**Background**
Club pilots who race first-person-view quadcopters want a light craft for small courses on grass. On the usual small frames, wide arms lie in the propellers' wash and waste thrust. We want a complete 3.5 inch FPV racing quadcopter, frame and electronics, sold without its battery. The maker is a small sheet-cutting workshop that assembles by hand. It keeps no carbon-fibre sheet and buys none, and its printers cannot run soft filament.

**Goals**
- Mass without battery: 90 g at most.
- Payload: one 60 g, four-cell (14.8 V) pack, 21 x 16 to 31 x 21 mm in section, changed without tools.
- Full-throttle climb thrust: at least six times the flying weight. One propeller peaks at 4 N.
- Arms and their wiring cover at most 5% of each propeller disc outside the motor.
- Camera tilt set by hand anywhere from 10 to 50 degrees up, with the lens guarded throughout.
- The craft should fly on after an ordinary racing crash at 10 m/s.

**Constraints**
- 500 craft a year.
- Parts made for the frame, without electronics: about 25 euros a set.
- At most 210 mm square in plan with the propellers turning.
- Bought motors: size 1404, 3,500 rpm/V, 18 mm across, with M2 holes on a 9 mm circle. A shaft clip under the foot needs a 4.2 mm clear hole.
- Propellers: 89 mm, on a 1.5 mm shaft and two M2 screws 5 mm apart.
- Video transmitter and control electronics: M2 holes on a 25.5 mm square, boards up to 33 mm square, on soft mounts 6 mm high.
- Camera: 14 mm wide, with M2 side screws.
- Battery plug: XT30, rated 30 A.
- Outdoor use, dry, 0 to 40 °C. The motor's foot may reach 80 °C.

---

**What the flying asks**

With a 60 g pack and a craft of about 83 g the flying weight is 0.143 × 9.81 = 1.4 N. Six times that is 8.4 N, about 2.1 N a motor. The frame's load case is the single-propeller peak of 4 N upward at a motor.

**Arms that stay out of the wash**

1. *Sheet.* Carbon laminate is ruled out by the shop's stock. The plates are phenolic laminate, which is light and cheap. The strips are glass-epoxy laminate (FR4), for which I assume 24 GPa and 340 MPa: in phenolic, at 8 GPa and 100 MPa, an arm would store less than a quarter of the energy before it breaks. The cost aim asks for one thickness throughout, 1.5 mm. The same outlines would suit woven carbon-epoxy if the shop ever buys it.

2. *Strips on edge, not flat arms.* At the 5% limit a flat arm may be 8.4 mm wide. In 1.5 mm sheet, 4 N at 52 mm would bend it by about 3.3 mm. Two strips on edge, each 5 mm high, bend 0.25 mm over the same length. A flat arm of 4 mm sheet could match them, but it needs 23 mm² of section against 15 mm², and a second thickness.

3. *Four bowed strips.* Two pairs cross and enclose a square cell for the boards. Straight strips 37 mm apart at the cell would still be 37 mm apart at the motor. Bowed, they come in to 12.3 mm between centre planes. Forming the curve would need a heated tool, so the strips are cut flat and sprung at assembly. A 165 mm radius strains them by 0.75/165 = 0.45%, or 109 MPa. The bending moment of 205 N·mm over 52 mm gives about 3.9 N at each tip, which takes up the slack in the tabs.

4. *Strength.* Each strip takes 2 N at 52 mm, or 104 N·mm. Its shallowest stretch, which climbs across the cell wall, is 4.7 mm deep square to its slope: 19 MPa. With the bow that makes 128 MPa, under two fifths of the strength.

5. *Arm length.* Motors 68.3 mm from the centre leave 7.5 mm between neighbouring discs and sweep a 186 mm square. Filling the permitted 210 mm would put them 17 mm further out and raise the arm's moment by a third.

**A cell that the strips hold apart**

6. *Weave.* Each strip runs low through one crossing and high through the other, so all four are one piece with two half laps. Posts at the crossings are 12 mm high, which is two 6 mm board mounts end to end. Tabs enter the top and bottom plates, so the strips are the only rigid spacers.

7. *Clamp.* Four M2 x 16 screws run through the top plate and both boards into press nuts in the bottom plate. They go half a turn past contact. At 0.4 mm pitch that dishes the plates by 0.2 mm, and thread patches lock the screws there.

**Motor mounts**

8. Two small plates trap each pair of tips from above and below, with a spacer between the strips. Slots in the plates catch the tabs, so the spring force bears on laminate and not on the screws. The spacer is 4.95 mm high against 5 mm strips, so nominally the plates grip the strips first. It is ABS, because PLA softens near 60 °C.

9. Two M2 x 10 screws pass through 8 mm of mount and enter the motor's foot by 2 mm. They carry nylon patches, because liquid thread lock cracks ABS.

**Thrust, torque and current**

10. The motors give 2.7 mN·m/A, with 15 mN·m rated and 30 peak. A 4 N thrust is estimated to need 9.5 A, or 26 mN·m. The shaft's clip and washer pass the thrust to the lower bearing.

11. Four motors at 11 A would draw 44 A through a 30 A plug. The control board therefore holds the sum to 30 A. Two motors can still peak together, and a climb on all four gets 7.4 A and about 3 N each. That is 20 mN·m, above the rating, so it is for bursts.

**Camera, battery and loose cables**

12. Two cage plates stand 14 mm apart on the top plate. The camera's side screws are both pivot and friction clamp. All of the camera stays within 9.5 mm of its pivot, which is 14.4 mm above the deck, so it turns freely. The lens stays about 1 mm or more behind the cage's front edge. Two standoffs join the plates at the rear.

13. The pack hangs under the bottom plate on a rubber pad that keeps it 2 mm from the screw tips. A stretched strap with five hooks holds it. The estimated pull is 11 to 24 N in each leg. The hardest climb needs 12/0.143 × 0.06 = 5.0 N.

14. Motor leads run down the strips' inner faces under tape. The video antenna's cable is tied to the upper standoff and passes behind the lower one, so it cannot fold back into the propellers. The capacitor sits on the battery plug, so that it does not bridge the soft mounts.

**How each piece is made**

- Centre, motor and cage plates: routed from sheet in one set-up. Routed inside corners have at least 0.8 mm radius; the two lower ones of the cage's nut pocket are drilled to 0.5 mm. Slots have round ends and are 1.2 mm longer than their tabs.
- Strips: routed flat with a 1 mm cutter, because a laser chars glass-epoxy. The lap roots have 0.5 mm radii, and the corners at the tabs are relieved by 0.2 mm so that the shoulders seat.
- Spacers: printed solid in ABS and gauged for height.
- Standoffs: turned from aluminium 6061-T6, tapped and anodised.
- Pad: cut from self-adhesive EPDM sheet.
- Strap: moulded in TPU, since the printers cannot run it. This is the one mould the design pays for.
- Control board: FR4 with flight controller, four speed controllers, on-screen display and receiver.
- Bought: motors, propellers, camera, transmitter, antennas, mounts, plug, capacitor and fasteners.

**Order of assembly**

1. Press the nuts into the bottom plate; add pad and strap.
2. Lap the flat strips in two pairs, twist one pair into the other at 40 degrees, and seat the grid in the bottom plate.
3. Draw each pair of tips into its lower motor plate. Add spacer, upper plate and motor, then screw from below to 0.06 N·m over the patch's drag.
4. Build cage, camera, transmitter and control board on the top plate, and solder the leads in the open.
5. Lower this deck into the cell and tighten its four screws.
6. Press the video antenna's plug on through the hatch. Tie and tape the cables, fit the battery plug, and fit the propellers last.

A motor comes off by two screws, the tape on its leads and three solder joints, which are reached by lifting the deck. A broken strip means opening the whole weave.

**Check against the brief**

- Mass, 90 g: not shown yet. It is about 83 g as drawn, the estimated sum of the pieces and wires, with the control board as bare laminate. Some 3 g of it is the price of glass-epoxy strips (5.7 cm³, each 0.5 g heavier than phenolic). The board's components and the fuse must fit into the 7 g left, so their weights are to be added up before release and the finished craft must be weighed.
- 60 g pack, 21 x 16 to 31 x 21 mm, changed without tools: met by layout. The hooks close a loop of 54 to 78 mm and the packs need 60 to 79 mm, so one hook always stretches the strap by 5 to 11 mm; the strap's pull is to be tested.
- Climb thrust, six times weight: estimated 12/1.4 = 8.6; to be tested.
- 4 N peak: met in the strips, at 128 of 340 MPa; the laps and tabs are to be tested.
- Disc cover, 5%: met at about 3.5% (some 210 of 5,970 mm², with the leads and the edges of the motor plates).
- Tilt 10 to 50 degrees: met. Lens guarded: met against flat ground, by about 1 mm; a stone or twig narrower than the 14 mm between the plates can still reach it. That stays open: it takes a guard between the plates, or the buyer's word that flat ground is enough.
- Crash at 10 m/s: missed. The craft then carries 7 J, and one arm's two strips store only about 0.09 J before they break. This is the price of slender strips. Phenolic ones would store 0.02 J; glass-epoxy, with 231 MPa left beside the bow against 64, brings that to 0.02 × (231/64)² × 8/24 = 0.09 J, at three times the spring force and some more weight. The craft carries as much at √(2 × 0.09/0.143) = 1.1 m/s, so I ask the buyer: may an arm break when it takes a harder knock than that, if spare strips are supplied?
- 210 mm square: met at 186 mm.
- Motor, propeller, board, camera and plug interfaces: met, with a 9 mm circle round a 4.2 mm hole, two screws 5 mm apart on a 1.5 mm shaft, 33 mm boards on a 25.5 mm square and 6 mm mounts, a 14 mm bay, and an XT30 held to 30 A.
- Motor foot at 80 °C: ABS chosen for it; creep to be tested.
- Outdoor use, dry, 0 to 40 °C: not shown; strap and control board are to be tested at both ends.
- 500 craft a year: not shown; the hours for 2,000 strips, 2,000 spacers and the hand assembly are to be worked out.
- 25 euros a set: not costed; sheet, machine time and a share of the strap's mould are to be priced before release. One sheet thickness, four equal strips and flat cutting serve it; a second laminate and its routing with a 1 mm cutter count against it.

Weak spots:
- Glass-epoxy relaxes under lasting strain, if less than phenolic, so the tip preload will fade. How much is left, and whether the tabs then work loose, must be known before release.
- The clamp from the dished plates is light and must be measured.
- A spacer at the top of its ±0.08 mm tolerance stands 0.03 mm above the strips and leaves them unpinched. One at the bottom leaves a gap of 0.13 mm, across which the screws bend the lower plate. The spacer's height or tolerance must change so that the tallest stays below the strips, and the plate's stress over the widest gap is to be worked out.
- The control board relies on the propellers' wash and would overheat under sustained load in still air. Its firmware must therefore throttle back by board temperature and cut a jammed motor. Neither is in the design yet; the limits are to be found on the bench.
- There is no fuse; pulling the plug isolates the craft. A torn lead could set the pack alight first, so the red battery lead must get a fuse; its rating, above the 30 A bursts, and its weight are to be worked out.

**What holds up release**

The fuse is not in the model that follows. It holds up release, and so do the mass, the cost, the tips' lasting preload, the firmware's limits, the spacer's height and the buyer's answers on the arms and the lens.

design.py (build123d, millimetres) builds the pieces and their assembly, and ends with product, the parts list, where each made piece names the folder of its shop programs. Its other words: bodies: what moves as one, the first standing still; joins: how the copies of a body hold; joints: a tree, each at 0 in the pose drawn; holds_by: the pair that keeps a setting, or hand, or load; flexible: thin and springy; cables: drawn only; order: each copy with the way it comes from, and how far; show: about six seconds of the product at work; in_place: wound, tied or threaded where it sits; yearly: how many are made in a year; spec: the ratings, loads, sizes and flows of such a product; turn: leaves its place by turning; drives: what moves each axis; tools: tool points with their payload; balances: it walks, flies, swims or balances; tolerances: datums, sizes and fits that matter, by piece. Part 1 of 2:

FILE: design.py
"""Fractal X-Bow: a 3.5 inch FPV quadcopter on four bowed strips. The nose points to -y."""
import math

from build123d import *


# ---- Sheet, screws and heights
TRUE_LAMINATE = "woven carbon-epoxy laminate"
LAMINATE = "phenolic laminate"
SHEET = 1.5
SLOT = SHEET + 0.1  # set from the measured sheet of each batch
SLOT_OVER = 1.2  # a slot is so much longer than its tab, whose corners then stand 0.08 from its round ends
LEAD_IN = 0.3
CUTTER_R = 0.8  # least inside radius of a routed plate
M2, M2_PITCH, M2_CLEAR = 2, 0.4, 2.2
BUTTON_D, BUTTON_H, BUTTON_KEY = 3.5, 1.2, 1.3
STACK_SCREW, MOTOR_SCREW, CAGE_SCREW, FOOT_SCREW, PROP_SCREW = 16, 10, 5, 6, 8
BOTTOM_Z = 10  # underside of the bottom plate; the craft sits on its empty strap
CELL_H = 12
CELL_Z = BOTTOM_Z + SHEET
TOP_Z = CELL_Z + CELL_H
DECK_Z = TOP_Z + SHEET
CORNERS = (45, 135, 225, 315)  # bearings of the motors: rear left, rear right, front right, front left
CELL_TURN = 45  # boards, pad and strap lie square in the cell

# ---- Arm strip: stations run along it from its middle, heights from its lower edge
MOTOR_R = 68.3
CROSS_R = 25
BOW_R, BOW_ANGLE = 165, 15  # an arc in the middle, straight beyond it
STRIP_END = 82
BAND = 5
POST_W, POST_TAB, LAP_W, LAP_PLAY, LAP_ROOT = 6.4, 4.2, 2.2, 0.2, 0.5
TAB_RELIEF = 0.3  # the cutter that rounds the lap roots also clears the tabs' corners, its centre so far from tab and shoulder
MOTOR_TAB, MOTOR_TAB_UP = 6, SHEET - 0.3  # the upper tab ends inside its plate, so that the motor's foot seats on the plate alone
RAMP_LOW, RAMP_TOP, RAMP_OUT, RAMP_END = -8.5, 11.5, 22, 55
ARCH_IN, ARCH_OUT = 8, 6.5
TOE_START, TOE_TOP, TOE_DROP = 77, 1.8, 1.2
CROSS_U = CROSS_R / math.sqrt(2)
CROSS_ANGLE = math.degrees(math.asin(CROSS_U / BOW_R))
CROSS_S = BOW_R * math.radians(CROSS_ANGLE)
BOW_S = BOW_R * math.radians(BOW_ANGLE)
BOW_APEX = CROSS_U + BOW_R * (1 - math.cos(math.radians(CROSS_ANGLE)))
MOTOR_S = BOW_S + (MOTOR_R - BOW_R * math.sin(math.radians(BOW_ANGLE))) / math.cos(math.radians(BOW_ANGLE))

# ---- Top and bottom plate
DIAMOND = 26.6
LOBE_W, LOBE_TIP, LOBE_R = 8.2, 29, 2.4
CROSS_SLOT = POST_TAB + SLOT_OVER
STACK_PITCH = 25.5  # the 25.5 mm pattern of all-in-one boards
STACK_R = STACK_PITCH / math.sqrt(2)
STACK_BOSS = 3
SPARE_R, SPARE_D = 21.4, 2.4
SIDE_WINDOW = [(10.8, 1.2), (21.3, 1.2), (10.8, 11.7)]
END_WINDOW = [(-5, 10.5), (5, 10.5), (5, 14.5), (7, 16.2), (3.4, 19.8), (-3.4, 19.8), (-7, 16.2), (-5, 14.5)]
HATCH_W, HATCH_L = 10, 17.2
STRAP_W, STRAP_T = 12, 0.8
STRAP_SLOT_AT, STRAP_SLOT_W = 15, 1.8
FLOOR_WINDOW, FLOOR_WINDOW_AT = (9, 11), (5.5, 6.5)
NUT_SHANK, NUT_KNURL, NUT_TEETH, NUT_FLANGE, NUT_FLANGE_H, NUT_H = 3.4, 3.48, 16, 4.6, 0.8, 1.4

# ---- Battery pad: it rings each nut, and keeps the pack 2 from the screws' tips. Cut from rubber sheet instead of printed in TPU
PAD_T, PAD_RING, PAD_HOLE, PAD_BAR, PAD_SPINE = 3, 9, 5, 3, 3

# ---- Battery strap: places along it from the cell's middle, heights from the floor. TPU, moulded instead of printed
# Its five hooks close a loop of 54 to 78 under the plate. Packs from 21 x 16 to 31 x 21 and 24 x 28 need 60 to 86, so one hook
# always stretches it by 5 to 11, which pulls with 11 to 24 N. The spare hooks lie inside the loop, away from the propellers.
STRAP_LEG, STRAP_BEND, STRAP_KNEE, FOLD_PITCH, FOLD_TOP = 15.2, 1.1, 8.9, 2.4, 6.6
RACK_FROM, RACK_TO, RACK_Z, RACK_T = -20.2, 11, 5, 1.6
HOOKS, HOOK_AT, HOOK_PITCH, HOOK_W, HOOK_H, HOOK_ROOT, HOOK_LIP = 5, -16.5, 6, 6, 2.5, 3, 1.2
EYE_AT, EYE_L, TAB_L, TAB_T, LATCH_PLAY = -4.3, 10.5, 14, 1.2, 0.2  # the eye, and the pull tab beyond it
USB_NOTCH = (6, 4.6)  # along and across: the strap stays clear of the board's socket

# ---- Motor mount
MOTOR_PCD = 9  # the 9 mm M2 circle of 1404 motors
MOTOR_SLOT = MOTOR_TAB + SLOT_OVER
EAR_L, EAR_OUT, EAR_IN, EAR_R = 11.2, 3.2, 3, 2.4
MOUNT_BOSS, CLIP_CLEAR = 2.9, 4.2
SPACER_L, SPACER_BOSS, SPACER_PLAY, SPACER_HOLE = 10, 2.7, 0.15, 2.4
SPACER_H = BAND - 0.05  # the plates pinch the strips first; the spacer ends their bending and takes the rest of the clamp
SPACER_TOL = 0.08  # plus or minus, on a height that is set from the measured strips of each batch
MOTOR_Z = CELL_Z + BAND + SHEET

# ---- Motor 1404, heights from its foot
MOTOR_D, MOTOR_H = 18, 11
FOOT_H, FOOT_LOBE, TUBE_D, TUBE_TOP = 2.2, 3.8, 5.2, 7.8
SHAFT_D, SHAFT_TOP, GROOVE_D, CLIP_Z, CLIP_T = 1.5, 16, 1.1, 0.4, 0.3
BEARING_D, BEARING_H = 4, 2
BEARING_Z = (CLIP_Z + 2 * CLIP_T, TUBE_TOP - BEARING_H)
STATOR_D, STATOR_H, STATOR_Z, YOKE_D, TEETH, TOOTH_W, SHOE_T = 14, 4, 3.4, 7.2, 9, 1.3, 0.6
COIL_W, COIL_OVER = 2.3, 0.9
MAGNETS, MAGNET_T, MAGNET_ARC, AIR_GAP = 12, 1, 24, 0.2
RING_Z, SPOKES, SPOKE_W, BOSS_D, BOSS_Z = 2.6, 10, 0.9, 8.2, 8.7
RING_TOP = STATOR_Z + STATOR_H
RING_BORE = STATOR_D + 2 * (AIR_GAP + MAGNET_T)
LEAD_D, LEAD_EXIT_R, LEAD_EXIT_Z = 1.2, 6.5, 1.3

# ---- Propeller 3.5 x 2.5 x 3
HUB_D, HUB_H, HUB_EDGE = 11.8, 6, 0.3
HUB_LOBE_R, HUB_LOBE_AT = 6.7, 28  # the hub swells into each leading edge
PROP_PCD = 5  # the T-mount: two M2 screws 5 apart round a 1.5 shaft
CLOVER_D, CLOVER_HEART, CLOVER_DEPTH = 2.5, 3.6, 0.4
CORE_R, CORE_W, CORE_ARC, CORE_H = 4.55, 1, 85, 4.8  # pockets from below keep the hub's walls even
BLADES, CAMBER, TRAILING_EDGE = 3, 0.04, 0.12
AEROFOIL = ((0.04, 0.55), (0.3, 1), (0.65, 0.68))  # share of the chord from the leading edge, and of the thickness there
# radius; leading edge ahead, height; trailing edge ahead, height; thickness
BLADE = [(4.2, 2.7, 5.2, -3.1, 0.7, 1.5), (9, 3.7, 5.3, -4.7, 0.5, 1.2), (13, 4.4, 5.3, -4.9, 0.5, 1.05), (18, 4.9, 5.2, -4.3, 0.9, 0.95),
         (25, 5.2, 4.8, -3.1, 1.6, 0.8), (32, 4.9, 4.4, -2, 2.3, 0.65), (38, 4, 4, -1.2, 2.6, 0.5), (42, 3, 3.6, -0.9, 2.7, 0.4),
         (44.5, 1.6, 3.2, -0.7, 2.8, 0.25)]
PROP_Z = MOTOR_Z + MOTOR_H
PROP_TURN = (24.5, 292, 186.5, 335)
SCREW_TURN = (90, 90, 90, 0)  # which pair of holes takes the screws

# ---- Camera cage: (y, height above the top plate, corner radius)
BAY = 14  # the 14 mm bay of nano cameras
CAGE = [(-16.2, 0, 0), (-17, 18.5, 14), (-8.5, 28.8, 7), (13.2, 21.4, 3), (16.4, 13, 6), (16.4, 0, 0)]
CAGE_WINDOWS = [[(-14.3, 18.8), (-7, 16.8), (-7, 22.6), (-9.8, 24.2)],
                [(-14.8, 17.6), (-9.3, 11.2), (-14.2, 1.2)],
                [(-5.2, 22), (-5.2, 17.8), (0.2, 12), (4.5, 10.6), (8.4, 17)],
                [(-12, 2), (-4.2, 2), (-4.2, 6.2), (2.6, 6.2), (2.6, 9.2), (-8.6, 8.6)],
                [(4.4, 2), (13.4, 2), (4.4, 9.2)],
                [(6.6, 9.6), (14.4, 3.2), (14.4, 8.8), (11, 10), (9.6, 14.4)]]
CAGE_SLOT = ((-1, 23.5), (7, 20.8), 2)
STANDOFF_D, STANDOFF_TAP = 3.5, 4.5
STANDOFF_AT = ((13.2, 12.5), (14.2, 2.2))
SPARE_AT, AERIAL_AT = (-5, 24.6), (11, 19)
CAGE_X = (BAY + SHEET) / 2
CAGE_TAB, CAGE_TAB_PITCH = 3.6, 14  # two tabs enter the top plate
LOCK_AF, LOCK_HEX, LOCK_H = 4, 2, 2.5
LEDGE, POCKET_W, POCKET_H = 1.5, LOCK_AF + 0.1, 3.5  # a T slot at the foot holds a lock nut by its flats
POCKET_RELIEF_D, POCKET_RELIEFS = 1, [(x, LEDGE + 0.47) for x in (1.7, -1.7)]  # small drilled corners leave the walls to the nut
PIVOT_AT, CAMERA_TILT = (-6.3, 14.4), 22
PIVOT = (0, PIVOT_AT[0], DECK_Z + PIVOT_AT[1])

# ---- Camera, along its axis from the pivot (forward is negative)
CASE_BACK, CASE_WAIST, CASE_NOSE, CASE_BOSS = 5, 0.5, -2.6, 10
LENS_FRONT, LENS_D, LENS_RING, LENS_NECK, BARREL_D, GLASS_D = -7.8, 10.6, 2.4, 9.2, 6, 8.8
SENSOR_T, SENSOR_PLUG, CASE_TAP = 1, 2, 4
BACK_SCREW_D, BACK_SCREW_H, BACK_SCREW_AT = 2, 0.6, 5.3

# ---- Boards
BOARD_W, BOARD_T, BOARD_R = 33, 1.2, 3.7
GROMMET_D, GROMMET_NECK, GROMMET_BORE, GROMMET_H, GROMMET_FOOT = 4.4, 3, 1.9, 6, 3.6  # the bore grips the screw
BOARD_Z = CELL_Z + GROMMET_FOOT
USB_AT = (-6.15, -14)  # the micro-B socket hangs under the board, and its plug passes under a strip's arch
VTX_Z = TOP_Z - GROMMET_FOOT - BOARD_T
VTX_CORE, VTX_EAR, VTX_CAN, VTX_CAN_H = 19, 5.2, 9, 1.4
PHASE_EDGE, PHASE_ALONG, PHASE_HOLE = 15.3, (8.4, 4.5, 0.6), 1  # motor lead holes, from the middle of each edge toward the side corner
SUPPLY_EDGE, SUPPLY_ALONG, SUPPLY_HOLE = 14.4, (3.8, 8), 1.8
RX_SOCKET, RX_PLUG_H = (13.3, 7.4), 1.25  # on the board's own axes
VIDEO_HOLE, VIDEO_HOLES = 0.6, [(-15.3, -1.9 - 1.3 * k) for k in range(7)]  # transmitter: 5 V, ground, video, control; camera: 5 V, ground, video
VTX_HOLES = [(0.9 - VTX_CORE / 2, y) for _, y in VIDEO_HOLES[:4]]
VTX_SOCKET, VTX_PLUG_H = (5, 1.4), 2.2  # under the hatch and behind the camera, where a straight tool presses the plug on

# ---- Battery lead
CAP_D, CAP_L, CAP_LEG, CAP_PITCH = 6.3, 11, 0.5, 2.5
PLUG_L, PLUG_W, PLUG_H, PLUG_PITCH = 13, 10.2, 5.2, 5
PIN_D, CUP_D, CUP_L, CUP_FLOOR, SLEEVE_T, SLEEVE_ON = 2, 2.4, 3.5, 0.5, 0.3, 6
PLUG_AT, PLUG_TURN = (-17.5, 36), 12
SUPPLY_D = 1.8

# ---- Antennas and tape
DOME_D, DOME_H, DOME_WALL, STEM_D, STEM_H, COAX_D = 15, 11.5, 0.7, 3, 5, 1.9
LID_H, SEAM_W = 2, 0.35
DOME_AT, DOME_LEAN = (1.3, 14.8, DECK_Z + 34.8), (9, -15)
COAX_X, COAX_OVER, COAX_UNDER = 4.6, 3, 1
TIE_W, TIE_T = 2, 0.6
AERIAL_D, AERIAL_SLEEVE, AERIAL_SLEEVE_L = 1.1, 3, 11
AERIAL_Z = DECK_Z + AERIAL_AT[1] - (M2_CLEAR - AERIAL_D) / 2  # the whips lie on the bottom of their holes
SLEEVE_X, STEM_X, STEM_L = -1.4, -2, 9.5
CUFF_D, CUFF_L = 1.7, 6.5  # shrunk over the root of the right whip
AERIAL_TIPS = ((-28, -3, 0.2), (25.5, -4, -1.1))
TAPE_FROM, TAPE_TO, TAPE_T = 33, 46, 0.2

UP = (Align.CENTER, Align.CENTER, Align.MIN)
DOWN = (Align.CENTER, Align.CENTER, Align.MAX)


def rounded_polygon(corners):
    """A face through (x, y, radius) corners."""
    with BuildSketch(mode=Mode.PRIVATE) as outline:
        with BuildLine():
            Polyline(*[c[:2] for c in corners], close=True)
        make_face()
        for x, y, radius in corners:
            if radius:
                fillet(outline.vertices().sort_by_distance((x, y, 0))[0], radius)
    return outline.sketch


def window(points, radius=CUTTER_R):
    return rounded_polygon([(*p, radius) for p in points])


def on_bow(s):
    """The place of station s on a bowed strip: x along it, y outward, from its middle."""
    angle = max(-BOW_S, min(BOW_S, s)) / BOW_R
    arc = Location((BOW_R * math.sin(angle), BOW_R * (math.cos(angle) - 1), 0), (0, 0, -math.degrees(angle)))
    return arc * Pos(s - angle * BOW_R, 0)


def strip_side(along=lambda s: s):
    """The band runs low through one crossing and high through the other, so that four equal strips weave."""
    post, tab, c = POST_W / 2, POST_TAB / 2, CROSS_S
    lower = [(-STRIP_END, -TOE_DROP, 0), (-TOE_START + 1, 0, 6), (-c - tab, 0, 0), (-c - tab, -SHEET, LEAD_IN), (-c + tab, -SHEET, LEAD_IN), (-c + tab, 0, 0),
             (RAMP_LOW, 0, 15), (c - post, ARCH_IN, 3), (c - post, 0, 0), (c - tab, 0, 0), (c - tab, -SHEET, LEAD_IN), (c + tab, -SHEET, LEAD_IN), (c + tab, 0, 0),
             (c + post, 0, 0), (c + post, ARCH_OUT, 3), (RAMP_END, 0, 60), (TOE_START - 1, 0, 6), (STRIP_END, -TOE_DROP, 0)]
    upper = [(STRIP_END, TOE_TOP, 0.8), (TOE_START, BAND, 5), (RAMP_END, BAND, 60), (RAMP_OUT, CELL_H, 8), (c + tab, CELL_H, 0), (c + tab, CELL_H + SHEET, LEAD_IN),
             (c - tab, CELL_H + SHEET, LEAD_IN), (c - tab, CELL_H, 0), (RAMP_TOP, CELL_H, 12), (RAMP_LOW, BAND, 12), (-c + post, BAND, 3.5), (-c + post, CELL_H, 0),
             (-c + tab, CELL_H, 0), (-c + tab, CELL_H + SHEET, LEAD_IN), (-c - tab, CELL_H + SHEET, LEAD_IN), (-c - tab, CELL_H, 0), (-c - post, CELL_H, 0),
             (-c - post, BAND, 4), (-TOE_START, BAND, 5), (-STRIP_END, TOE_TOP, 0.8)]
    return rounded_polygon([(along(s), z, r) for s, z, r in lower + upper])


LAPS = ((-CROSS_S, 1), (CROSS_S, -1))  # station of each lap notch, and whether it opens upward or downward


def lap_notch(way):
    """A half lap with a round root and a flared mouth."""
    half, mouth = LAP_W / 2, CELL_H / 2 + SHEET
    flank = [(half, -LAP_PLAY, LAP_ROOT), (half, mouth - 2 * LEAD_IN, 0), (half + LEAD_IN, mouth, 0), (half + LEAD_IN, mouth + 1, 0)]
    return rounded_polygon([(side * x, CELL_H / 2 + way * z, r) for side in (way, -way) for x, z, r in flank[::side * way]])


def make_arm_strip():
    """Drawn as it is sprung between its motor plates; free, it is flat."""
    side, notches = strip_side(lambda s: on_bow(s).position.X), [on_bow(s) * (Plane.XZ * lap_notch(way)) for s, way in LAPS]
    with BuildPart() as strip:
        with BuildSketch(Plane.XY.offset(-SHEET)):
            with BuildLine():
                for y in (-SHEET / 2, SHEET / 2):
                    spots = [(on_bow(s) * Pos(0, y)).position for s in (-STRIP_END, -BOW_S, 0, BOW_S, STRIP_END)]
                    Line(*spots[:2])
                    ThreePointArc(*spots[1:4])
                    Line(*spots[3:])
                for s in (-STRIP_END, STRIP_END):
                    Line(*[(on_bow(s) * Pos(0, y)).position for y in (-SHEET / 2, SHEET / 2)])
            make_face()
        extrude(amount=CELL_H + 2 * SHEET)
        extrude(Plane.XZ * side, amount=BOW_APEX, both=True, mode=Mode.INTERSECT)
        with BuildSketch(*[Plane(on_bow(s) * Pos(0, 0, -SHEET) * Plane.XZ.location) for s in (-MOTOR_S, MOTOR_S)]):
            RectangleRounded(MOTOR_TAB, SHEET + BAND + MOTOR_TAB_UP, LEAD_IN, align=(Align.CENTER, Align.MIN))
        extrude(amount=SHEET / 2, both=True)
        for notch in notches:
            extrude(notch, amount=SHEET, both=True, mode=Mode.SUBTRACT)
        with Locations(*[on_bow(s + side * (tab / 2 + TAB_RELIEF)) * Pos(0, 0, z)
                         for at, tab, top in ((CROSS_S, POST_TAB, CELL_H), (MOTOR_S, MOTOR_TAB, BAND))
                         for s in (-at, at) for side in (1, -1) for z in (-TAB_RELIEF, top + TAB_RELIEF)]):
            Cylinder(LAP_ROOT, 2 * SHEET, rotation=(90, 0, 0), mode=Mode.SUBTRACT)
    return strip.part


def tab_slot(length):
    """What a slot for a strip's tab takes out of a plate. Its mouth is chamfered on top, where the tab enters."""
    with BuildPart(mode=Mode.PRIVATE) as slot:
        with BuildSketch():
            SlotOverall(length, SLOT)
        extrude(amount=SHEET - LEAD_IN)
        extrude(slot.faces().sort_by(Axis.Z)[-1], amount=LEAD_IN, taper=-45)
    return slot.part


CROSS_SLOTS = [Rot(0, 0, 90 * k) * Pos(CROSS_R, 0) * Rot(0, 0, way * (45 + CROSS_ANGLE)) for k in range(4) for way in (1, -1)]


def centre_outline():
    """The diamond of both centre plates, with a lobe over each crossing."""
    half = LOBE_W / 2
    lobe = [(DIAMOND - half, -half, 2), (LOBE_TIP, -half, LOBE_R), (LOBE_TIP, half, LOBE_R), (DIAMOND - half, half, 2)]
    return rounded_polygon([(*tuple(Vector(x, y).rotate(Axis.Z, 90 * k))[:2], r) for k in range(4) for x, y, r in lobe])


def make_top_plate():
    """Drawn with its underside up."""
    outline, slot = centre_outline(), tab_slot(CROSS_SLOT)
    with BuildSketch() as windows:
        for sx in (1, -1):
            for sy in (1, -1):
                with BuildLine():
                    Polyline(*[(sx * x, sy * y) for x, y in SIDE_WINDOW], close=True)
                make_face()
        for sy in (1, -1):
            with BuildLine():
                Polyline(*[(x, sy * y) for x, y in END_WINDOW], close=True)
            make_face()
        with PolarLocations(STACK_R, 4):
            Circle(STACK_BOSS, mode=Mode.SUBTRACT)
            Rectangle(2 * STACK_BOSS, 2 * STACK_BOSS - 1, align=(Align.MIN, Align.CENTER), mode=Mode.SUBTRACT)
        offset(amount=-CUTTER_R)  # in and out again rounds the corners for the cutter
        offset(amount=CUTTER_R)
    with BuildPart() as plate:
        with BuildSketch():
            add(outline)
            add(windows.sketch, mode=Mode.SUBTRACT)
            with PolarLocations(STACK_R, 4):
                Circle(M2_CLEAR / 2, mode=Mode.SUBTRACT)
            with PolarLocations(SPARE_R, 4):
                Circle(SPARE_D / 2, mode=Mode.SUBTRACT)
            RectangleRounded(HATCH_W, HATCH_L, 1.2, mode=Mode.SUBTRACT)
            with GridLocations(2 * CAGE_X, 0, 2, 1):
                Circle(M2_CLEAR / 2, mode=Mode.SUBTRACT)
            with GridLocations(2 * CAGE_X, CAGE_TAB_PITCH, 2, 2):
                SlotOverall(CAGE_TAB + SLOT_OVER, SLOT, rotation=90, mode=Mode.SUBTRACT)
        extrude(amount=SHEET)
        with Locations(*CROSS_SLOTS):
            add(slot, mode=Mode.SUBTRACT)
    return plate.part


def make_bottom_plate():
    """Drawn square to the cell: the battery lies along x, the strap along y."""
    outline, slot = centre_outline(), tab_slot(CROSS_SLOT)
    with BuildPart() as plate:
        with BuildSketch():
            add(outline, rotation=CELL_TURN)
            with GridLocations(STACK_PITCH, STACK_PITCH, 2, 2):
                Circle(NUT_SHANK / 2, mode=Mode.SUBTRACT)
            with GridLocations(0, 2 * STRAP_SLOT_AT, 1, 2):
                SlotOverall(STRAP_W + STRAP_SLOT_W, STRAP_SLOT_W, mode=Mode.SUBTRACT)
            with GridLocations(2 * FLOOR_WINDOW_AT[0], 2 * FLOOR_WINDOW_AT[1], 2, 2):
                RectangleRounded(*FLOOR_WINDOW, 2, mode=Mode.SUBTRACT)
        extrude(amount=SHEET)
        with Locations(Rot(0, 0, CELL_TURN)), Locations(*CROSS_SLOTS):
            add(slot, mode=Mode.SUBTRACT)
    return plate.part


TAB_AT = Pos(-MOTOR_R, BOW_APEX) * on_bow(MOTOR_S)  # a strip's motor tab, seen from the motor's axis


def beside_tab(along, out, side):
    spot = (TAB_AT * Pos(along, out)).position
    return spot.X, side * spot.Y


MOTOR_SLOTS = [Location(beside_tab(0, 0, side), -side * BOW_ANGLE) for side in (1, -1)]


def make_motor_plate():
    half, slot = EAR_L / 2, tab_slot(MOTOR_SLOT)
    ear = [(-half, -EAR_IN, 1.5), (-half, EAR_OUT, EAR_R), (half, EAR_OUT, EAR_R), (half, -0.5, 2)]
    ears = rounded_polygon([(*beside_tab(a, o, side), r) for side in (1, -1) for a, o, r in ear[::side]])
    with BuildPart() as plate:
        with BuildSketch():
            add(ears)
            with PolarLocations(MOTOR_PCD / 2, 2):
                Circle(MOUNT_BOSS)
            offset(amount=1)  # out and in again blends the bosses
            offset(amount=-1)
            Circle(CLIP_CLEAR / 2, mode=Mode.SUBTRACT)
            with PolarLocations(MOTOR_PCD / 2, 2):
                Circle(M2_CLEAR / 2, mode=Mode.SUBTRACT)
        extrude(amount=SHEET)
        with Locations(*MOTOR_SLOTS):  # the slots tie the tips of two strips together
            add(slot, mode=Mode.SUBTRACT)
    return plate.part


def make_motor_spacer():
    flank = [(a, -SHEET / 2 - SPACER_PLAY) for a in (-SPACER_L / 2, SPACER_L / 2)]
    wedge = window([beside_tab(a, o, side) for side in (1, -1) for a, o in flank[::side]])
    with BuildPart() as spacer:
        with BuildSketch():
            add(wedge)
            with PolarLocations(MOTOR_PCD / 2, 2):
                Circle(SPACER_BOSS)
            offset(amount=1)  # out and in again blends the bosses
            offset(amount=-1)
            Circle(CLIP_CLEAR / 2, mode=Mode.SUBTRACT)
            with PolarLocations(MOTOR_PCD / 2, 2):
                Circle(SPACER_HOLE / 2, mode=Mode.SUBTRACT)
        extrude(amount=SPACER_H)
    return spacer.part


def cage_blank():
    """A cage plate without the reliefs of its nut pocket, drawn flat: x runs aft, y up from the top plate."""
    outline, windows = rounded_polygon(CAGE), [window(w) for w in CAGE_WINDOWS]
    with BuildPart() as plate:
        with BuildSketch():
            add(outline)
            with GridLocations(CAGE_TAB_PITCH, 0, 2, 1):
                RectangleRounded(CAGE_TAB, 2 * SHEET, LEAD_IN)
                with GridLocations(CAGE_TAB + 2 * CUTTER_R, 0, 2, 1):  # reliefs let the shoulders seat
                    Circle(CUTTER_R, mode=Mode.SUBTRACT)
            Rectangle(M2_CLEAR, 2 * LEDGE, mode=Mode.SUBTRACT)
            with Locations((0, LEDGE + POCKET_H / 2)):
                RectangleRounded(POCKET_W, POCKET_H, CUTTER_R, mode=Mode.SUBTRACT)
            add(windows, mode=Mode.SUBTRACT)
            start, end, width = CAGE_SLOT
            SlotCenterPoint((Vector(start) + Vector(end)) / 2, end, width, mode=Mode.SUBTRACT)
            with Locations(*STANDOFF_AT, SPARE_AT, AERIAL_AT, PIVOT_AT):
                Circle(M2_CLEAR / 2, mode=Mode.SUBTRACT)
        extrude(amount=SHEET)
    return plate.part


def make_cage_plate():
    blank = cage_blank()
    with BuildPart() as plate:
        add(blank)
        with Locations(*POCKET_RELIEFS):
            Cylinder(POCKET_RELIEF_D / 2, SHEET, align=UP, mode=Mode.SUBTRACT)
    return plate.part


def make_standoff():
    with BuildPart() as standoff:
        Cylinder(STANDOFF_D / 2, BAY, align=UP)
        chamfer(standoff.edges().filter_by(GeomType.CIRCLE), 0.2)
        Cylinder((M2 - M2_PITCH) / 2, BAY, align=UP, mode=Mode.SUBTRACT)
        with Locations((0, 0, 0), (0, 0, BAY - STANDOFF_TAP)):
            Cylinder(M2 / 2, STANDOFF_TAP, align=UP, mode=Mode.SUBTRACT)
    return standoff.part


def make_battery_pad():
    """Self-adhesive; drawn square to the cell. The pack lies across its two bars."""
    with BuildPart() as pad:
        with BuildSketch() as outline:
            Rectangle(STACK_PITCH, PAD_SPINE)
            with GridLocations(STACK_PITCH, 0, 2, 1):
                Rectangle(PAD_BAR, STACK_PITCH)
            with GridLocations(STACK_PITCH, STACK_PITCH, 2, 2):
                Circle(PAD_RING / 2)
            fillet([v for v in outline.vertices() if abs(v.Y) < STACK_PITCH / 2 - 1], 1.5)
            with GridLocations(STACK_PITCH, STACK_PITCH, 2, 2):
                Circle(PAD_HOLE / 2, mode=Mode.SUBTRACT)
        extrude(amount=PAD_T)
    return pad.part


def strap_eye(depth):
    """The opening in the strap's long end, from its inner face outward. It spans two hooks, so that the strap lies flat at the one that holds it."""
    with BuildPart(mode=Mode.PRIVATE) as eye:
        with BuildSketch(Plane.XZ.offset(-TAB_T)):
            with Locations((EYE_AT + EYE_L / 2, STRAP_W / 2)):
                RectangleRounded(EYE_L, HOOK_W + 2 * LATCH_PLAY, 0.5)
        extrude(amount=depth)
    return eye.part


def make_battery_strap():
    """Drawn on its side, empty and open. Its long end is threaded up through one slot and down through the other, goes round the pack, and is pulled by its tab over a hook."""
    floor, top, rack_top = STRAP_T / 2, CELL_Z + STRAP_T / 2, RACK_Z + RACK_T
    thick, tip, throat = EYE_AT + EYE_L + 2, EYE_AT - TAB_L, RACK_Z - TAB_T - LATCH_PLAY
    outer, middle, inner = (STRAP_LEG + k * FOLD_PITCH for k in (1, 0, -1))
    rack = rounded_polygon([(HOOK_AT - 2, rack_top, 0), (HOOK_AT - 2, rack_top - STRAP_T, 0), (HOOK_AT - 1, RACK_Z, 0), (RACK_TO, RACK_Z, 0.4), (RACK_TO, rack_top, 0.6)])
    tab = rounded_polygon([(tip, 0, 0.5), (thick + 2, 0, 0), (thick + 2, STRAP_T, 0), (thick, TAB_T, 0), (tip, TAB_T, 0.5)])
    hook = rounded_polygon([(0, RACK_Z, 0), (0, throat, 0.2), (-HOOK_LIP, throat, 0.2), (-HOOK_LIP, RACK_Z - HOOK_H, 0.6), (HOOK_LIP, RACK_Z - HOOK_H, 1), (HOOK_ROOT, RACK_Z, 0)])
    eye = strap_eye(TAB_T)
    with BuildPart() as strap:
        with BuildSketch():
            with BuildLine():
                FilletPolyline((HOOK_AT, rack_top - floor), (RACK_FROM, rack_top - floor), (RACK_FROM, STRAP_KNEE), (-STRAP_LEG, STRAP_KNEE), (-STRAP_LEG, top), (STRAP_LEG, top),
                               (STRAP_LEG, STRAP_KNEE), (outer, STRAP_KNEE), (outer, floor), (middle, floor), (middle, FOLD_TOP), (inner, FOLD_TOP), (inner, floor), (thick, floor),
                               radius=STRAP_BEND)
            trace(line_width=STRAP_T)
            add([rack, tab])
        extrude(amount=STRAP_W)
        with BuildSketch(Plane.XY.offset(STRAP_W / 2)):
            with Locations(*[(HOOK_AT + k * HOOK_PITCH, 0) for k in range(HOOKS)]):
                add(hook)
        extrude(amount=HOOK_W / 2, both=True)
        add(eye, mode=Mode.SUBTRACT)
        with Locations((STRAP_LEG + STRAP_T, CELL_Z - STRAP_BEND, STRAP_W)):
            Box(USB_NOTCH[0], 2 * STRAP_BEND, USB_NOTCH[1], align=(Align.MAX, Align.MIN, Align.MAX), mode=Mode.SUBTRACT)
    return strap.part


def make_control_board():
    """Flight controller, on-screen display, four speed controllers and receiver on one board."""
    with BuildPart() as board:
        with BuildSketch():
            RectangleRounded(BOARD_W, BOARD_W, BOARD_R)
            with GridLocations(STACK_PITCH, STACK_PITCH, 2, 2):
                Circle(GROMMET_NECK / 2, mode=Mode.SUBTRACT)
            with Locations(*[p for holes in PHASE_HOLES for p in holes]):
                Circle(PHASE_HOLE / 2, mode=Mode.SUBTRACT)
            with Locations(*SUPPLY_HOLES):
                Circle(SUPPLY_HOLE / 2, mode=Mode.SUBTRACT)
            with Locations(*VIDEO_HOLES):
                Circle(VIDEO_HOLE / 2, mode=Mode.SUBTRACT)
        extrude(amount=BOARD_T)
    return board.part


def arm_frame(k):
    """Outward along motor k's diagonal, and across toward the side corner at which its leads enter the cell."""
    out = Vector(1, 0).rotate(Axis.Z, CORNERS[k])
    return out, Vector(out.X, -out.Y)


PHASE_HOLES = [[tuple((arm_frame(k)[0] * PHASE_EDGE + arm_frame(k)[1] * v).rotate(Axis.Z, -CELL_TURN))[:2] for v in PHASE_ALONG] for k in range(4)]
SUPPLY_HOLES = [(x, SUPPLY_EDGE) for x in SUPPLY_ALONG]  # plus, minus


# ---- Bought: the motor

def turned(profile):
    """A body of revolution about z through (radius, z) corners."""
    with BuildPart(mode=Mode.PRIVATE) as body:
        with BuildSketch(Plane.XZ):
            with BuildLine():
                Polyline(*profile, close=True)
            make_face()
        revolve(axis=Axis.Z)
    return body.part


def ring(bore, outside, z0, z1):
    return turned([(bore / 2, z0), (outside / 2, z0), (outside / 2, z1), (bore / 2, z1)])


def make_motor_base():
    low, high = BEARING_Z
    tube = turned([(2.1, 0), (3.6, 0), (3.6, FOOT_H), (3, FOOT_H), (3, STATOR_Z), (TUBE_D / 2, STATOR_Z), (TUBE_D / 2, TUBE_TOP), (BEARING_D / 2, TUBE_TOP),
                   (BEARING_D / 2, high), (1.6, high), (1.6, low + BEARING_H), (BEARING_D / 2, low + BEARING_H), (BEARING_D / 2, low), (2.1, low)])
    with BuildPart() as base:
        add(tube)
        with PolarLocations(MOTOR_PCD / 2, 4):
            Cylinder(FOOT_LOBE / 2, FOOT_H, align=UP)
            Cylinder(M2 / 2, FOOT_H, align=UP, mode=Mode.SUBTRACT)
        with Locations(Rot(0, 0, 135) * Pos((LEAD_EXIT_R + 3) / 2, 0, LEAD_EXIT_Z)):  # sleeve over the three lead joints
            Box(LEAD_EXIT_R - 3, 3 * LEAD_D, 1.6)
        with PolarLocations(MOTOR_PCD / 2, 4):
            Cylinder(M2 / 2, FOOT_H, align=UP, mode=Mode.SUBTRACT)
    return base.part


def make_motor_stator():
    with BuildPart() as stator:
        with BuildSketch(Plane.XY.offset(STATOR_Z)):
            Circle(STATOR_D / 2)
            Circle(STATOR_D / 2 - SHOE_T, mode=Mode.SUBTRACT)
            with PolarLocations(STATOR_D / 2, TEETH, 180 / TEETH):
                Rectangle(2, 1.1, mode=Mode.SUBTRACT)
            with PolarLocations((STATOR_D - SHOE_T) / 4, TEETH):
                Rectangle((STATOR_D - SHOE_T) / 2, TOOTH_W)
            Circle(YOKE_D / 2)
            Circle(TUBE_D / 2, mode=Mode.SUBTRACT)
        extrude(amount=STATOR_H)
    return stator.part


def make_motor_coil():
    with BuildPart() as coil:
        with BuildSketch(Plane.YZ.offset(YOKE_D / 2 + 0.1)):
            with Locations((0, STATOR_Z + STATOR_H / 2)):
                RectangleRounded(COIL_W, STATOR_H + 2 * COIL_OVER, 1)
                Rectangle(TOOTH_W, STATOR_H, mode=Mode.SUBTRACT)
        extrude(amount=(STATOR_D - YOKE_D) / 2 - SHOE_T - 0.3)
    return coil.part


def make_motor_bearing():
    """681XZZ, 1.5 x 4 x 2, with its shields set back."""
    r0, r1, h = SHAFT_D / 2, BEARING_D / 2, BEARING_H
    return turned([(r0, 0), (r0 + 0.35, 0), (r0 + 0.35, 0.15), (r1 - 0.35, 0.15), (r1 - 0.35, 0), (r1, 0),
                   (r1, h), (r1 - 0.35, h), (r1 - 0.35, h - 0.15), (r0 + 0.35, h - 0.15), (r0 + 0.35, h), (r0, h)])


def make_motor_shaft():
    r = SHAFT_D / 2
    return turned([(0, 0.1), (r, 0.1), (r, CLIP_Z), (GROOVE_D / 2, CLIP_Z), (GROOVE_D / 2, CLIP_Z + CLIP_T), (r, CLIP_Z + CLIP_T),
                   (r, SHAFT_TOP - 0.3), (r - 0.3, SHAFT_TOP), (0, SHAFT_TOP)])


def make_motor_washer():
    return ring(SHAFT_D, 2.6, CLIP_Z + CLIP_T, BEARING_Z[0])


def make_motor_clip():
    with BuildPart() as clip:
        with BuildSketch(Plane.XY.offset(CLIP_Z)):
            Circle(1.4)
            Circle(GROOVE_D / 2, mode=Mode.SUBTRACT)
            Rectangle(2, 0.9, align=(Align.MIN, Align.CENTER), mode=Mode.SUBTRACT)
        extrude(amount=CLIP_T)
    return clip.part


def make_motor_bell():
    rim, r = STATOR_D / 2 + 0.4, MOTOR_D / 2
    cone = turned([(SHAFT_D / 2, TUBE_TOP), (1.1, TUBE_TOP), (1.1, BOSS_Z), (6.2, BOSS_Z - 0.15), (rim, RING_TOP), (r, RING_TOP), (r, RING_TOP + 0.5),
                   (r - 0.5, RING_TOP + 0.9), (rim, RING_TOP + 1.1), (6.4, BOSS_Z + 0.6), (BOSS_D / 2, BOSS_Z + 1.3), (BOSS_D / 2, MOTOR_H), (SHAFT_D / 2, MOTOR_H)])
    with BuildPart() as bell:
        add(cone)
        with BuildSketch(Plane.XY.offset(RING_TOP)) as vents:
            Circle(rim + 0.1)
            Circle(BOSS_D / 2 + 0.2, mode=Mode.SUBTRACT)
            with PolarLocations(r / 2, SPOKES):
                Rectangle(r, SPOKE_W, mode=Mode.SUBTRACT)
            fillet(vents.vertices(), 0.5)
        extrude(amount=MOTOR_H, mode=Mode.SUBTRACT)
        with Locations((0, 0, MOTOR_H)), PolarLocations(PROP_PCD / 2, 4):
            Cylinder(M2 / 2, MOTOR_H - BOSS_Z + 0.2, align=DOWN, mode=Mode.SUBTRACT)
    return bell.part


def make_motor_ring():
    return ring(RING_BORE, MOTOR_D, RING_Z, RING_TOP)


def make_motor_magnet():
    with BuildPart() as magnet:
        with BuildSketch(Plane.XZ):
            with Locations(((RING_BORE - MAGNET_T) / 2, STATOR_Z + STATOR_H / 2)):
                Rectangle(MAGNET_T, STATOR_H)
        revolve(axis=Axis.Z, revolution_arc=MAGNET_ARC)
    return magnet.part


# ---- Bought: the propellers

def blade_section(row, hand):
    """A cambered aerofoil with a round nose and a thin trailing edge."""
    r, lead, lead_z, trail, trail_z, thick = row
    nose, chord = Vector(r, hand * lead, lead_z), Vector(0, hand * (trail - lead), trail_z - lead_z)
    up = Vector(0, hand * chord.Z, abs(chord.Y)).normalized()
    spot = lambda f, off: nose + chord * f + up * (4 * CAMBER * chord.length * f * (1 - f) + off / 2)
    back, face = ([spot(f, side * t * thick) for f, t in AEROFOIL] + [spot(1, side * TRAILING_EDGE)] for side in (1, -1))
    with BuildLine(mode=Mode.PRIVATE) as section:
        Spline(*back[::-1], nose, *face)
        Line(face[-1], back[-1])
    return Face(section.wire())


def propeller(hand):
    """hand 1 turns anticlockwise seen from above, -1 clockwise."""
    sections = [blade_section(row, hand) for row in BLADE]
    rim = [Vector(HUB_D / 2 if k % 3 else HUB_LOBE_R, 0).rotate(Axis.Z, hand * HUB_LOBE_AT + 120 / BLADES * k) for k in range(3 * BLADES)]
    with BuildPart() as blade:
        loft(sections)
    with BuildPart() as prop:
        with BuildSketch():
            with BuildLine():
                Spline(*rim, periodic=True)
            make_face()
        extrude(amount=HUB_H)
        fillet(prop.edges().sort_by(Axis.Z)[-1], HUB_EDGE)
        with PolarLocations(0, BLADES):
            add(blade.part)
        with BuildSketch(Plane.XY.offset(HUB_H)):
            Circle(CLOVER_HEART / 2)
            with PolarLocations(PROP_PCD / 2, 4):
                Circle(CLOVER_D / 2)
        extrude(amount=-CLOVER_DEPTH, mode=Mode.SUBTRACT)
        with BuildSketch():
            with PolarLocations(0, BLADES):
                SlotArc(CenterArc((0, 0), CORE_R, 180 / BLADES - CORE_ARC / 2, CORE_ARC), CORE_W)
        extrude(amount=CORE_H, mode=Mode.SUBTRACT)
        Cylinder(SHAFT_D / 2, HUB_H, align=UP, mode=Mode.SUBTRACT)
        with PolarLocations(PROP_PCD / 2, 4):
            Cylinder(M2_CLEAR / 2, HUB_H, align=UP, mode=Mode.SUBTRACT)
    return prop.part


def make_propeller_ccw():
    return propeller(1)


def make_propeller_cw():
    return propeller(-1)


# ---- Bought: camera, transmitter, antennas. The camera looks along -z of its own frame.

def make_camera_case():
    with BuildPart() as case:
        with BuildSketch(Plane.XY.offset(CASE_WAIST)):
            RectangleRounded(BAY - 0.4, BAY, 1.2)
        with BuildSketch(Plane.XY.offset(CASE_NOSE + 0.8)):
            RectangleRounded(CASE_BOSS + 0.6, CASE_BOSS + 0.6, 4)
        loft()
        with BuildSketch(Plane.XY.offset(CASE_WAIST)):
            RectangleRounded(BAY - 0.4, BAY, 1.2)
        extrude(amount=CASE_BACK - CASE_WAIST)
        Cylinder(CASE_BOSS / 2, -CASE_NOSE, align=DOWN)
        Cylinder(2, BAY, rotation=(0, 90, 0))
        Cylinder(BARREL_D / 2, 2 * CASE_BACK, mode=Mode.SUBTRACT)
        with Locations((0, 0, CASE_BACK)):
            Box(8, BAY - 2.4, 2.6, align=DOWN, mode=Mode.SUBTRACT)
        with Locations(Plane.YZ.offset(BAY / 2), Plane.ZY.offset(BAY / 2)):
            Cylinder(M2 / 2, CASE_TAP, align=DOWN, mode=Mode.SUBTRACT)
    return case.part


def make_camera_lens():
    back = LENS_FRONT + LENS_RING
    return turned([(0, 2), (BARREL_D / 2, 2), (BARREL_D / 2, CASE_NOSE), (LENS_NECK / 2, CASE_NOSE), (LENS_NECK / 2, back + 1.2), (LENS_NECK / 2 - 0.5, back + 1.2),
                   (LENS_NECK / 2 - 0.5, back + 0.6), (LENS_D / 2, back), (LENS_D / 2, LENS_FRONT + 0.3), (LENS_D / 2 - 0.3, LENS_FRONT), (GLASS_D / 2, LENS_FRONT),
                   (GLASS_D / 2, LENS_FRONT + 0.8), (1.6, LENS_FRONT + 0.8), (1, LENS_FRONT + 2), (0, LENS_FRONT + 2)])


def make_camera_glass():
    with BuildPart() as glass:
        with BuildSketch(Plane.XZ):
            with BuildLine():
                Polyline((0, LENS_FRONT - 0.5), (0, LENS_FRONT + 0.8), (GLASS_D / 2, LENS_FRONT + 0.8), (GLASS_D / 2, LENS_FRONT + 0.3))
                TangentArc((0, LENS_FRONT - 0.5), (GLASS_D / 2, LENS_FRONT + 0.3), tangent=(1, 0))
            make_face()
        revolve(axis=Axis.Z)
    return glass.part


def make_camera_board():
    with BuildPart() as board:
        with BuildSketch(Plane.XY.offset(CASE_BACK)):
            RectangleRounded(BAY - 0.4, BAY, 1.2)
        extrude(amount=SENSOR_T)
        with Locations((0, 0, CASE_BACK)):
            Box(6, 5, 0.8, align=DOWN)  # image sensor
        with Locations((0, -3, CASE_BACK + SENSOR_T)):
            Box(6, 3.5, SENSOR_PLUG, align=UP)  # three-pin socket
        with Locations(*[(-side * BACK_SCREW_AT, side * BACK_SCREW_AT, CASE_BACK + SENSOR_T) for side in (1, -1)]):
            Cone(BACK_SCREW_D / 2, BACK_SCREW_D / 3, BACK_SCREW_H, align=UP)  # heads of the screws that hold it in the case
    return board.part


def make_video_transmitter():
    with BuildPart() as vtx:
        with BuildSketch():
            Rectangle(VTX_CORE, VTX_CORE)
            for angle in (45, -45):
                SlotCenterToCenter(2 * STACK_R, VTX_EAR, rotation=angle)
            with GridLocations(STACK_PITCH, STACK_PITCH, 2, 2):
                Circle(GROMMET_NECK / 2, mode=Mode.SUBTRACT)
            with Locations(*VTX_HOLES):
                Circle(VIDEO_HOLE / 2, mode=Mode.SUBTRACT)
        extrude(amount=BOARD_T)
        with Locations((-1.5, -1.5, BOARD_T)):
            Box(VTX_CAN, VTX_CAN, VTX_CAN_H, align=UP)  # shield over the radio
        with Locations((*VTX_SOCKET, BOARD_T)):
            Box(2.6, 2.6, 0.4, align=UP)  # U.FL socket with its plug
            Cylinder(1, VTX_PLUG_H, align=UP)
    return vtx.part


def make_antenna_cap():
    """The stem starts at the origin, the cap stands on it, and a seam runs round under its lid."""
    r, top = DOME_D / 2, STEM_H + DOME_H
    seam = top - LID_H
    with BuildPart() as cap:
        with BuildSketch(Plane.XZ) as shell:
            with BuildLine():
                Polyline((COAX_D / 2, 0), (STEM_D / 2 - 0.2, 0), (STEM_D / 2, STEM_H), (r - 0.3, STEM_H), (r - 0.1, seam - SEAM_W), (r - SEAM_W, seam - SEAM_W),
                         (r - SEAM_W, seam), (r, seam), (r, top - 0.5), (0, top),
                         (0, top - DOME_WALL), (r - 1, top - 0.5 - DOME_WALL), (r - 1, STEM_H + DOME_WALL), (COAX_D / 2, STEM_H + DOME_WALL), close=True)
            make_face()
            fillet([shell.vertices().sort_by_distance(p)[0] for p in ((r, top - 0.5, 0), (r - 0.3, STEM_H, 0))], 1.2)
        revolve(axis=Axis.Z)
    return cap.part


DOME = Location(DOME_AT, (*DOME_LEAN, 0))
TIE_REACH = (STANDOFF_D + COAX_D) / 2
STEM_Y = STANDOFF_AT[0][0] - TIE_REACH
# The video antenna's cable lies behind both standoffs and enters the rear window. It is tied to the upper standoff;
# the lower one keeps it from folding aft into the propellers, and the window's rim from folding forward
STANDOFF_SPAN = Vector(STANDOFF_AT[0]) - Vector(STANDOFF_AT[1])
COAX_TIE = Pos(COAX_X, STANDOFF_AT[0][0], DECK_Z + STANDOFF_AT[0][1]) * Rot(-math.degrees(math.atan2(STANDOFF_SPAN.X, STANDOFF_SPAN.Y)), 0, 0)
COAX_WAY = COAX_TIE.z_axis.direction
COAX_KNEE, COAX_FOOT = ((COAX_TIE * Pos(0, TIE_REACH, z)).position for z in (COAX_OVER, -STANDOFF_SPAN.length - COAX_UNDER))
STEM_TIE = Pos(STEM_X, STANDOFF_AT[0][0], DECK_Z + STANDOFF_AT[0][1]) * Rot(0, 0, 180)


def make_antenna_feed():
    """Semi-rigid cable from behind the cage's foot into the cap, with the printed element on its end."""
    head = DOME * Pos(0, 0, STEM_H + DOME_H / 2)
    with BuildPart() as feed:
        with BuildLine() as path:
            Line(COAX_FOOT, COAX_KNEE)
            Spline(COAX_KNEE, DOME_AT, tangents=(COAX_WAY, DOME.z_axis.direction), tangent_scalars=(0.6, 1.2))
            Line(DOME_AT, head.position)
        with BuildSketch(Plane(COAX_FOOT, z_dir=COAX_WAY)):
            Circle(COAX_D / 2)
        sweep(path=path.wire())
        with Locations(head):
            Cylinder(DOME_D / 2 - 1.4, 0.8)
    return feed.part


def make_cable_tie():
    """Drawn slantwise round a standoff and an antenna's cable."""
    wide = (STANDOFF_D * math.sqrt(2) + TIE_W) / 2 + TIE_T
    with BuildPart() as tie:
        with BuildSketch(Plane((0, 0, 0), x_dir=(0, 1, 0), z_dir=(1, 0, 1))):
            with Locations((COAX_D / 2, 0)):
                RectangleRounded(STANDOFF_D + COAX_D + 2 * TIE_T, 2 * wide - 1, 2.6)
        extrude(amount=TIE_W / 2, both=True)
        with Locations(Plane((0, STANDOFF_D / 2 + COAX_D + 1.2, 0), x_dir=(0, 1, 0), z_dir=(1, 0, 1))):
            Box(2, 3, TIE_W + 0.8)
        Cylinder(STANDOFF_D / 2, BAY, rotation=(0, 90, 0), mode=Mode.SUBTRACT)
        with Locations((0, TIE_REACH - 0.01, 0)):
            Cylinder(COAX_D / 2 + 0.01, BAY, mode=Mode.SUBTRACT)
        split(bisect_by=Plane.YZ.offset(BAY / 2 - COAX_X), keep=Keep.BOTTOM)  # it lies flat against the cage plate
    return tie.part


def make_receiver_antenna():
    """A T dipole: its sleeve lies between the cage plates, its whips pass through them, and its stem is tied to the upper standoff."""
    with BuildPart() as aerial:
        with Locations((SLEEVE_X, 0, 0)):
            Cylinder(AERIAL_SLEEVE / 2, AERIAL_SLEEVE_L, rotation=(0, 90, 0))
        chamfer(aerial.edges().filter_by(GeomType.CIRCLE), 0.3)
        with Locations((STEM_X, STEM_Y - AERIAL_AT[0], 0)):
            Cylinder(COAX_D / 2, STEM_L, align=DOWN)
        for tip in AERIAL_TIPS:
            way = math.copysign(1, tip[0])
            root = (way * (BAY / 2 + SHEET + 1), 0, 0)
            with BuildLine() as path:
                Line((0, 0, 0), root)
                TangentArc(root, tip, tangent=(way, 0, 0))
            with BuildSketch(Plane.YZ):
                Circle(AERIAL_D / 2)
            sweep(path=path.wire())
            if way < 0:
                cuff = path.edges().filter_by(GeomType.CIRCLE)[0].trim_to_length(0, CUFF_L)
                with BuildSketch(Plane.YZ.offset(root[0])):
                    Circle(CUFF_D / 2)
                sweep(path=cuff)
    return aerial.part

# ---- Bought: supply, tape and fasteners

def plug_face(grow):
    """The keyed outline of an XT30, across its pins."""
    w, h = PLUG_W / 2 + grow, PLUG_H / 2 + grow
    return rounded_polygon([(-w, -h, 0), (w, -h, 2 + grow), (w, h, 2 + grow), (-w, h, 0)])


def make_battery_plug():
    """The housing of an XT30; the leads come from -y."""
    outside, mouth = plug_face(0), plug_face(-0.6)
    with BuildPart() as plug:
        with BuildSketch(Plane.XZ):
            add(outside)
            with GridLocations(PLUG_PITCH, 0, 2, 1):
                Circle(PIN_D / 2, mode=Mode.SUBTRACT)
        extrude(amount=-PLUG_L)
        with BuildSketch(Plane.XZ.offset(-PLUG_L)):
            add(mouth)
        extrude(amount=PLUG_L / 2, mode=Mode.SUBTRACT)
    return plug.part


def make_plug_pin():
    """Its solder cup lies under z = 0."""
    return turned([(0, -CUP_FLOOR), (SUPPLY_D / 2, -CUP_FLOOR), (SUPPLY_D / 2, -CUP_L), (CUP_D / 2, -CUP_L), (CUP_D / 2, 0), (PIN_D / 2, 0),
                   (PIN_D / 2, PLUG_L - 1), (PIN_D / 2 - 0.4, PLUG_L - 0.6), (0, PLUG_L - 0.6)])


CAP_Z = (PLUG_H + CAP_D) / 2


def make_capacitor():
    """Lies on the plug, outside the cell; its short legs spread down to the solder cups."""
    with BuildPart() as cap:
        with BuildSketch(Plane.XZ):
            with Locations((0, CAP_Z)):
                Circle(CAP_D / 2)
        extrude(amount=-CAP_L)
        fillet(cap.edges().filter_by(GeomType.CIRCLE), 0.5)
        for side in (1, -1):
            start, lap = (side * CAP_PITCH / 2, 0, CAP_Z), (side * PLUG_PITCH / 2, -1, (CUP_D + CAP_LEG) / 2)
            with BuildLine() as leg:
                FilletPolyline(start, (start[0], lap[1], CAP_Z), lap, (lap[0], -CUP_L, lap[2]), radius=0.6)
            with BuildSketch(Plane(start, z_dir=(0, 1, 0))):
                Circle(CAP_LEG / 2)
            sweep(path=leg.wire())
    return cap.part


def make_plug_sleeve():
    """Shrunk round plug and capacitor, and over the solder joints."""
    face = plug_face(0)
    with BuildSketch(mode=Mode.PRIVATE) as held:
        add(face)
        with Locations((0, CAP_Z)):
            Circle(CAP_D / 2)
        with BuildLine():
            Polyline((-PLUG_W / 2, PLUG_H / 2), (-CAP_D / 2, CAP_Z), (CAP_D / 2, CAP_Z), (PLUG_W / 2, PLUG_H / 2 - 2), close=True)
        make_face()
    with BuildPart() as sleeve:
        with BuildSketch(Plane.XZ.offset(CUP_L + 1)):
            add(held.sketch)
            offset(amount=SLEEVE_T)
            add(held.sketch, mode=Mode.SUBTRACT)
        extrude(amount=-CUP_L - 1 - SLEEVE_ON)
    return sleeve.part


def band_at(s):
    """Lower and upper edge of a strip outboard of the cell."""
    ramp = max(0, RAMP_END - s) if s > 0 else 0
    return ARCH_OUT * ramp / (RAMP_END - CROSS_S - POST_W / 2), BAND + (CELL_H - BAND) * ramp / (RAMP_END - RAMP_OUT)


def lead_tape(end):
    """Tape round a strip and the three leads on its inner face; end 1 is the high arm, -1 the low one."""
    strip = make_arm_strip()
    with BuildPart() as tape:
        for grow, mode in ((TAPE_T, Mode.ADD), (-0.3, Mode.SUBTRACT)):
            for s in (TAPE_FROM, (TAPE_FROM + TAPE_TO) / 2, TAPE_TO):
                low, high = band_at(end * s)
                with BuildSketch(Plane(on_bow(end * s) * Plane.YZ.location)):
                    with Locations((-LEAD_D / 2 - 0.1 - (0.25 if grow < 0 else 0), (low + high) / 2)):
                        RectangleRounded(SHEET + LEAD_D + 0.2 + (2 * grow if grow > 0 else -0.5), high - low + 2 * grow, 0.3)
            loft(mode=mode)
        add(strip, mode=Mode.SUBTRACT)
    return tape.part


def make_high_tape():
    return lead_tape(1)


def make_low_tape():
    return lead_tape(-1)


def make_grommet():
    r, neck, top = GROMMET_D / 2, GROMMET_NECK / 2, GROMMET_FOOT + BOARD_T
    return turned([(GROMMET_BORE / 2, 0), (r, 0), (r, GROMMET_FOOT), (neck, GROMMET_FOOT), (neck, top), (r, top), (r, GROMMET_H), (GROMMET_BORE / 2, GROMMET_H)])


def make_sunk_nut():
    """Press nut with a straight knurl; its flange lies under z = 0, and the screw draws it against the plate."""
    r = NUT_KNURL / 2
    blank = turned([(M2 / 2, -NUT_FLANGE_H), (NUT_FLANGE / 2, -NUT_FLANGE_H), (NUT_FLANGE / 2, 0), (r, 0), (r, NUT_H - 0.3), (r - 0.2, NUT_H), (M2 / 2, NUT_H)])
    with BuildPart() as nut:
        add(blank)
        with PolarLocations(r, NUT_TEETH):
            Box(0.2, 0.2, NUT_H, rotation=(0, 0, 45), align=UP, mode=Mode.SUBTRACT)
    return nut.part


def button_screw(length):
    with BuildPart() as screw:
        with BuildSketch(Plane.XZ):
            with BuildLine():
                Polyline((1, BUTTON_H), (0, BUTTON_H), (0, -length), (M2 / 2 - 0.2, -length), (M2 / 2, 0.2 - length), (M2 / 2, 0), (BUTTON_D / 2, 0), (BUTTON_D / 2, 0.25))
                RadiusArc((1, BUTTON_H), (BUTTON_D / 2, 0.25), 1.6)
            make_face()
        revolve(axis=Axis.Z)
        with BuildSketch(Plane.XY.offset(BUTTON_H)):
            RegularPolygon(BUTTON_KEY / 2, 6, major_radius=False)
        extrude(amount=-0.9, mode=Mode.SUBTRACT)
    return screw.part


def make_stack_screw():
    return button_screw(STACK_SCREW)


def make_motor_screw():
    return button_screw(MOTOR_SCREW)


def make_cage_screw():
    return button_screw(CAGE_SCREW)


def make_foot_screw():
    return button_screw(FOOT_SCREW)


def make_lock_nut():
    chamfered = turned([(0, 0), (0.45 * LOCK_AF, 0), (0.6 * LOCK_AF, 0.35), (0.6 * LOCK_AF, LOCK_HEX), (0, LOCK_HEX)])
    with BuildPart() as nut:
        with BuildSketch():
            RegularPolygon(LOCK_AF / 2, 6, major_radius=False)
        extrude(amount=LOCK_HEX)
        add(chamfered, mode=Mode.INTERSECT)
        with Locations((0, 0, LOCK_HEX)):
            Cone(LOCK_AF / 2 - 0.1, LOCK_AF / 2 - 0.4, LOCK_H - LOCK_HEX, align=UP)
        Cylinder(M2 / 2, LOCK_H, align=UP, mode=Mode.SUBTRACT)
    return nut.part


def make_propeller_screw():
    """ISO 4762 M2 x 8."""
    with BuildPart() as screw:
        Cylinder(1.9, 2, align=UP)
        chamfer(screw.edges().sort_by(Axis.Z)[-1], 0.2)
        Cylinder(M2 / 2, PROP_SCREW, align=DOWN)
        with BuildSketch(Plane.XY.offset(2)):
            RegularPolygon(0.75, 6, major_radius=False)
        extrude(amount=-1.1, mode=Mode.SUBTRACT)
    return screw.part


# ---- Places
CELL = Rot(0, 0, CELL_TURN)
STRIPS = [Rot(0, 0, a) * Pos(0, BOW_APEX, CELL_Z) for a in CORNERS]
MOUNTS = [Rot(0, 0, a) * Pos(MOTOR_R, 0) for a in CORNERS]
STATORS = [m * Pos(0, 0, MOTOR_Z) * Rot(0, 0, 90 * (k % 2 == 0)) for k, m in enumerate(MOUNTS)]
PROPS = [Pos(m.position.X, m.position.Y, PROP_Z) * Rot(0, 0, a) for m, a in zip(MOUNTS, PROP_TURN)]
ROTORS = [p * Pos(0, 0, -MOTOR_H) for p in PROPS]
STACK = [Rot(0, 0, 90 * k) * Pos(STACK_R, 0) for k in range(4)]
CAMERA = Pos(PIVOT) * Rot(-90 - CAMERA_TILT, 0, 0) * Rot(0, 0, 180)
PLUG = Pos(*PLUG_AT, PLUG_W / 2 + SLEEVE_T) * Rot(0, 0, PLUG_TURN) * Rot(0, -90, 0)
SIDE_SCREWS = [Pos(side * (BAY / 2 + SHEET), y, DECK_Z + z) * Rot(0, 90 * side, 0) for y, z in (*STANDOFF_AT, PIVOT_AT) for side in (1, -1)]
FOOT_SCREWS = [Pos(side * CAGE_X, 0, TOP_Z) * Rot(180, 0, 0) for side in (1, -1)]

if __name__ == "__main__":
    strip, motor_plate, spacer, cage_plate, standoff = make_arm_strip(), make_motor_plate(), make_motor_spacer(), make_cage_plate(), make_standoff()
    base, stator, coil, bearing, shaft = make_motor_base(), make_motor_stator(), make_motor_coil(), make_motor_bearing(), make_motor_shaft()
    washer, clip, bell, flux_ring, magnet = make_motor_washer(), make_motor_clip(), make_motor_bell(), make_motor_ring(), make_motor_magnet()
    ccw, cw, grommet, nut, high_tape, low_tape = make_propeller_ccw(), make_propeller_cw(), make_grommet(), make_sunk_nut(), make_high_tape(), make_low_tape()
    stack_screw, motor_screw, cage_screw, prop_screw = make_stack_screw(), make_motor_screw(), make_cage_screw(), make_propeller_screw()
    foot_screw, lock_nut, tie, plug_pin = make_foot_screw(), make_lock_nut(), make_cable_tie(), make_plug_pin()
    assembly = Compound(children=[
        CELL * Pos(0, 0, BOTTOM_Z) * make_bottom_plate(),  # Bottom plate-1
        Pos(0, 0, DECK_Z) * Rot(180, 0, 0) * make_top_plate(),  # Top plate-1
        *[place * strip for place in STRIPS],  # Arm strip
        *[m * Pos(0, 0, z) * Rot(flip, 0, 0) * motor_plate for z, flip in ((BOTTOM_Z, 0), (MOTOR_Z, 180)) for m in MOUNTS],  # Motor plate
        *[m * Pos(0, 0, CELL_Z) * spacer for m in MOUNTS],  # Motor spacer
        *[Plane.YZ.offset(x).location * Pos(0, DECK_Z) * cage_plate for x in (BAY / 2, -BAY / 2 - SHEET)],  # Cage plate
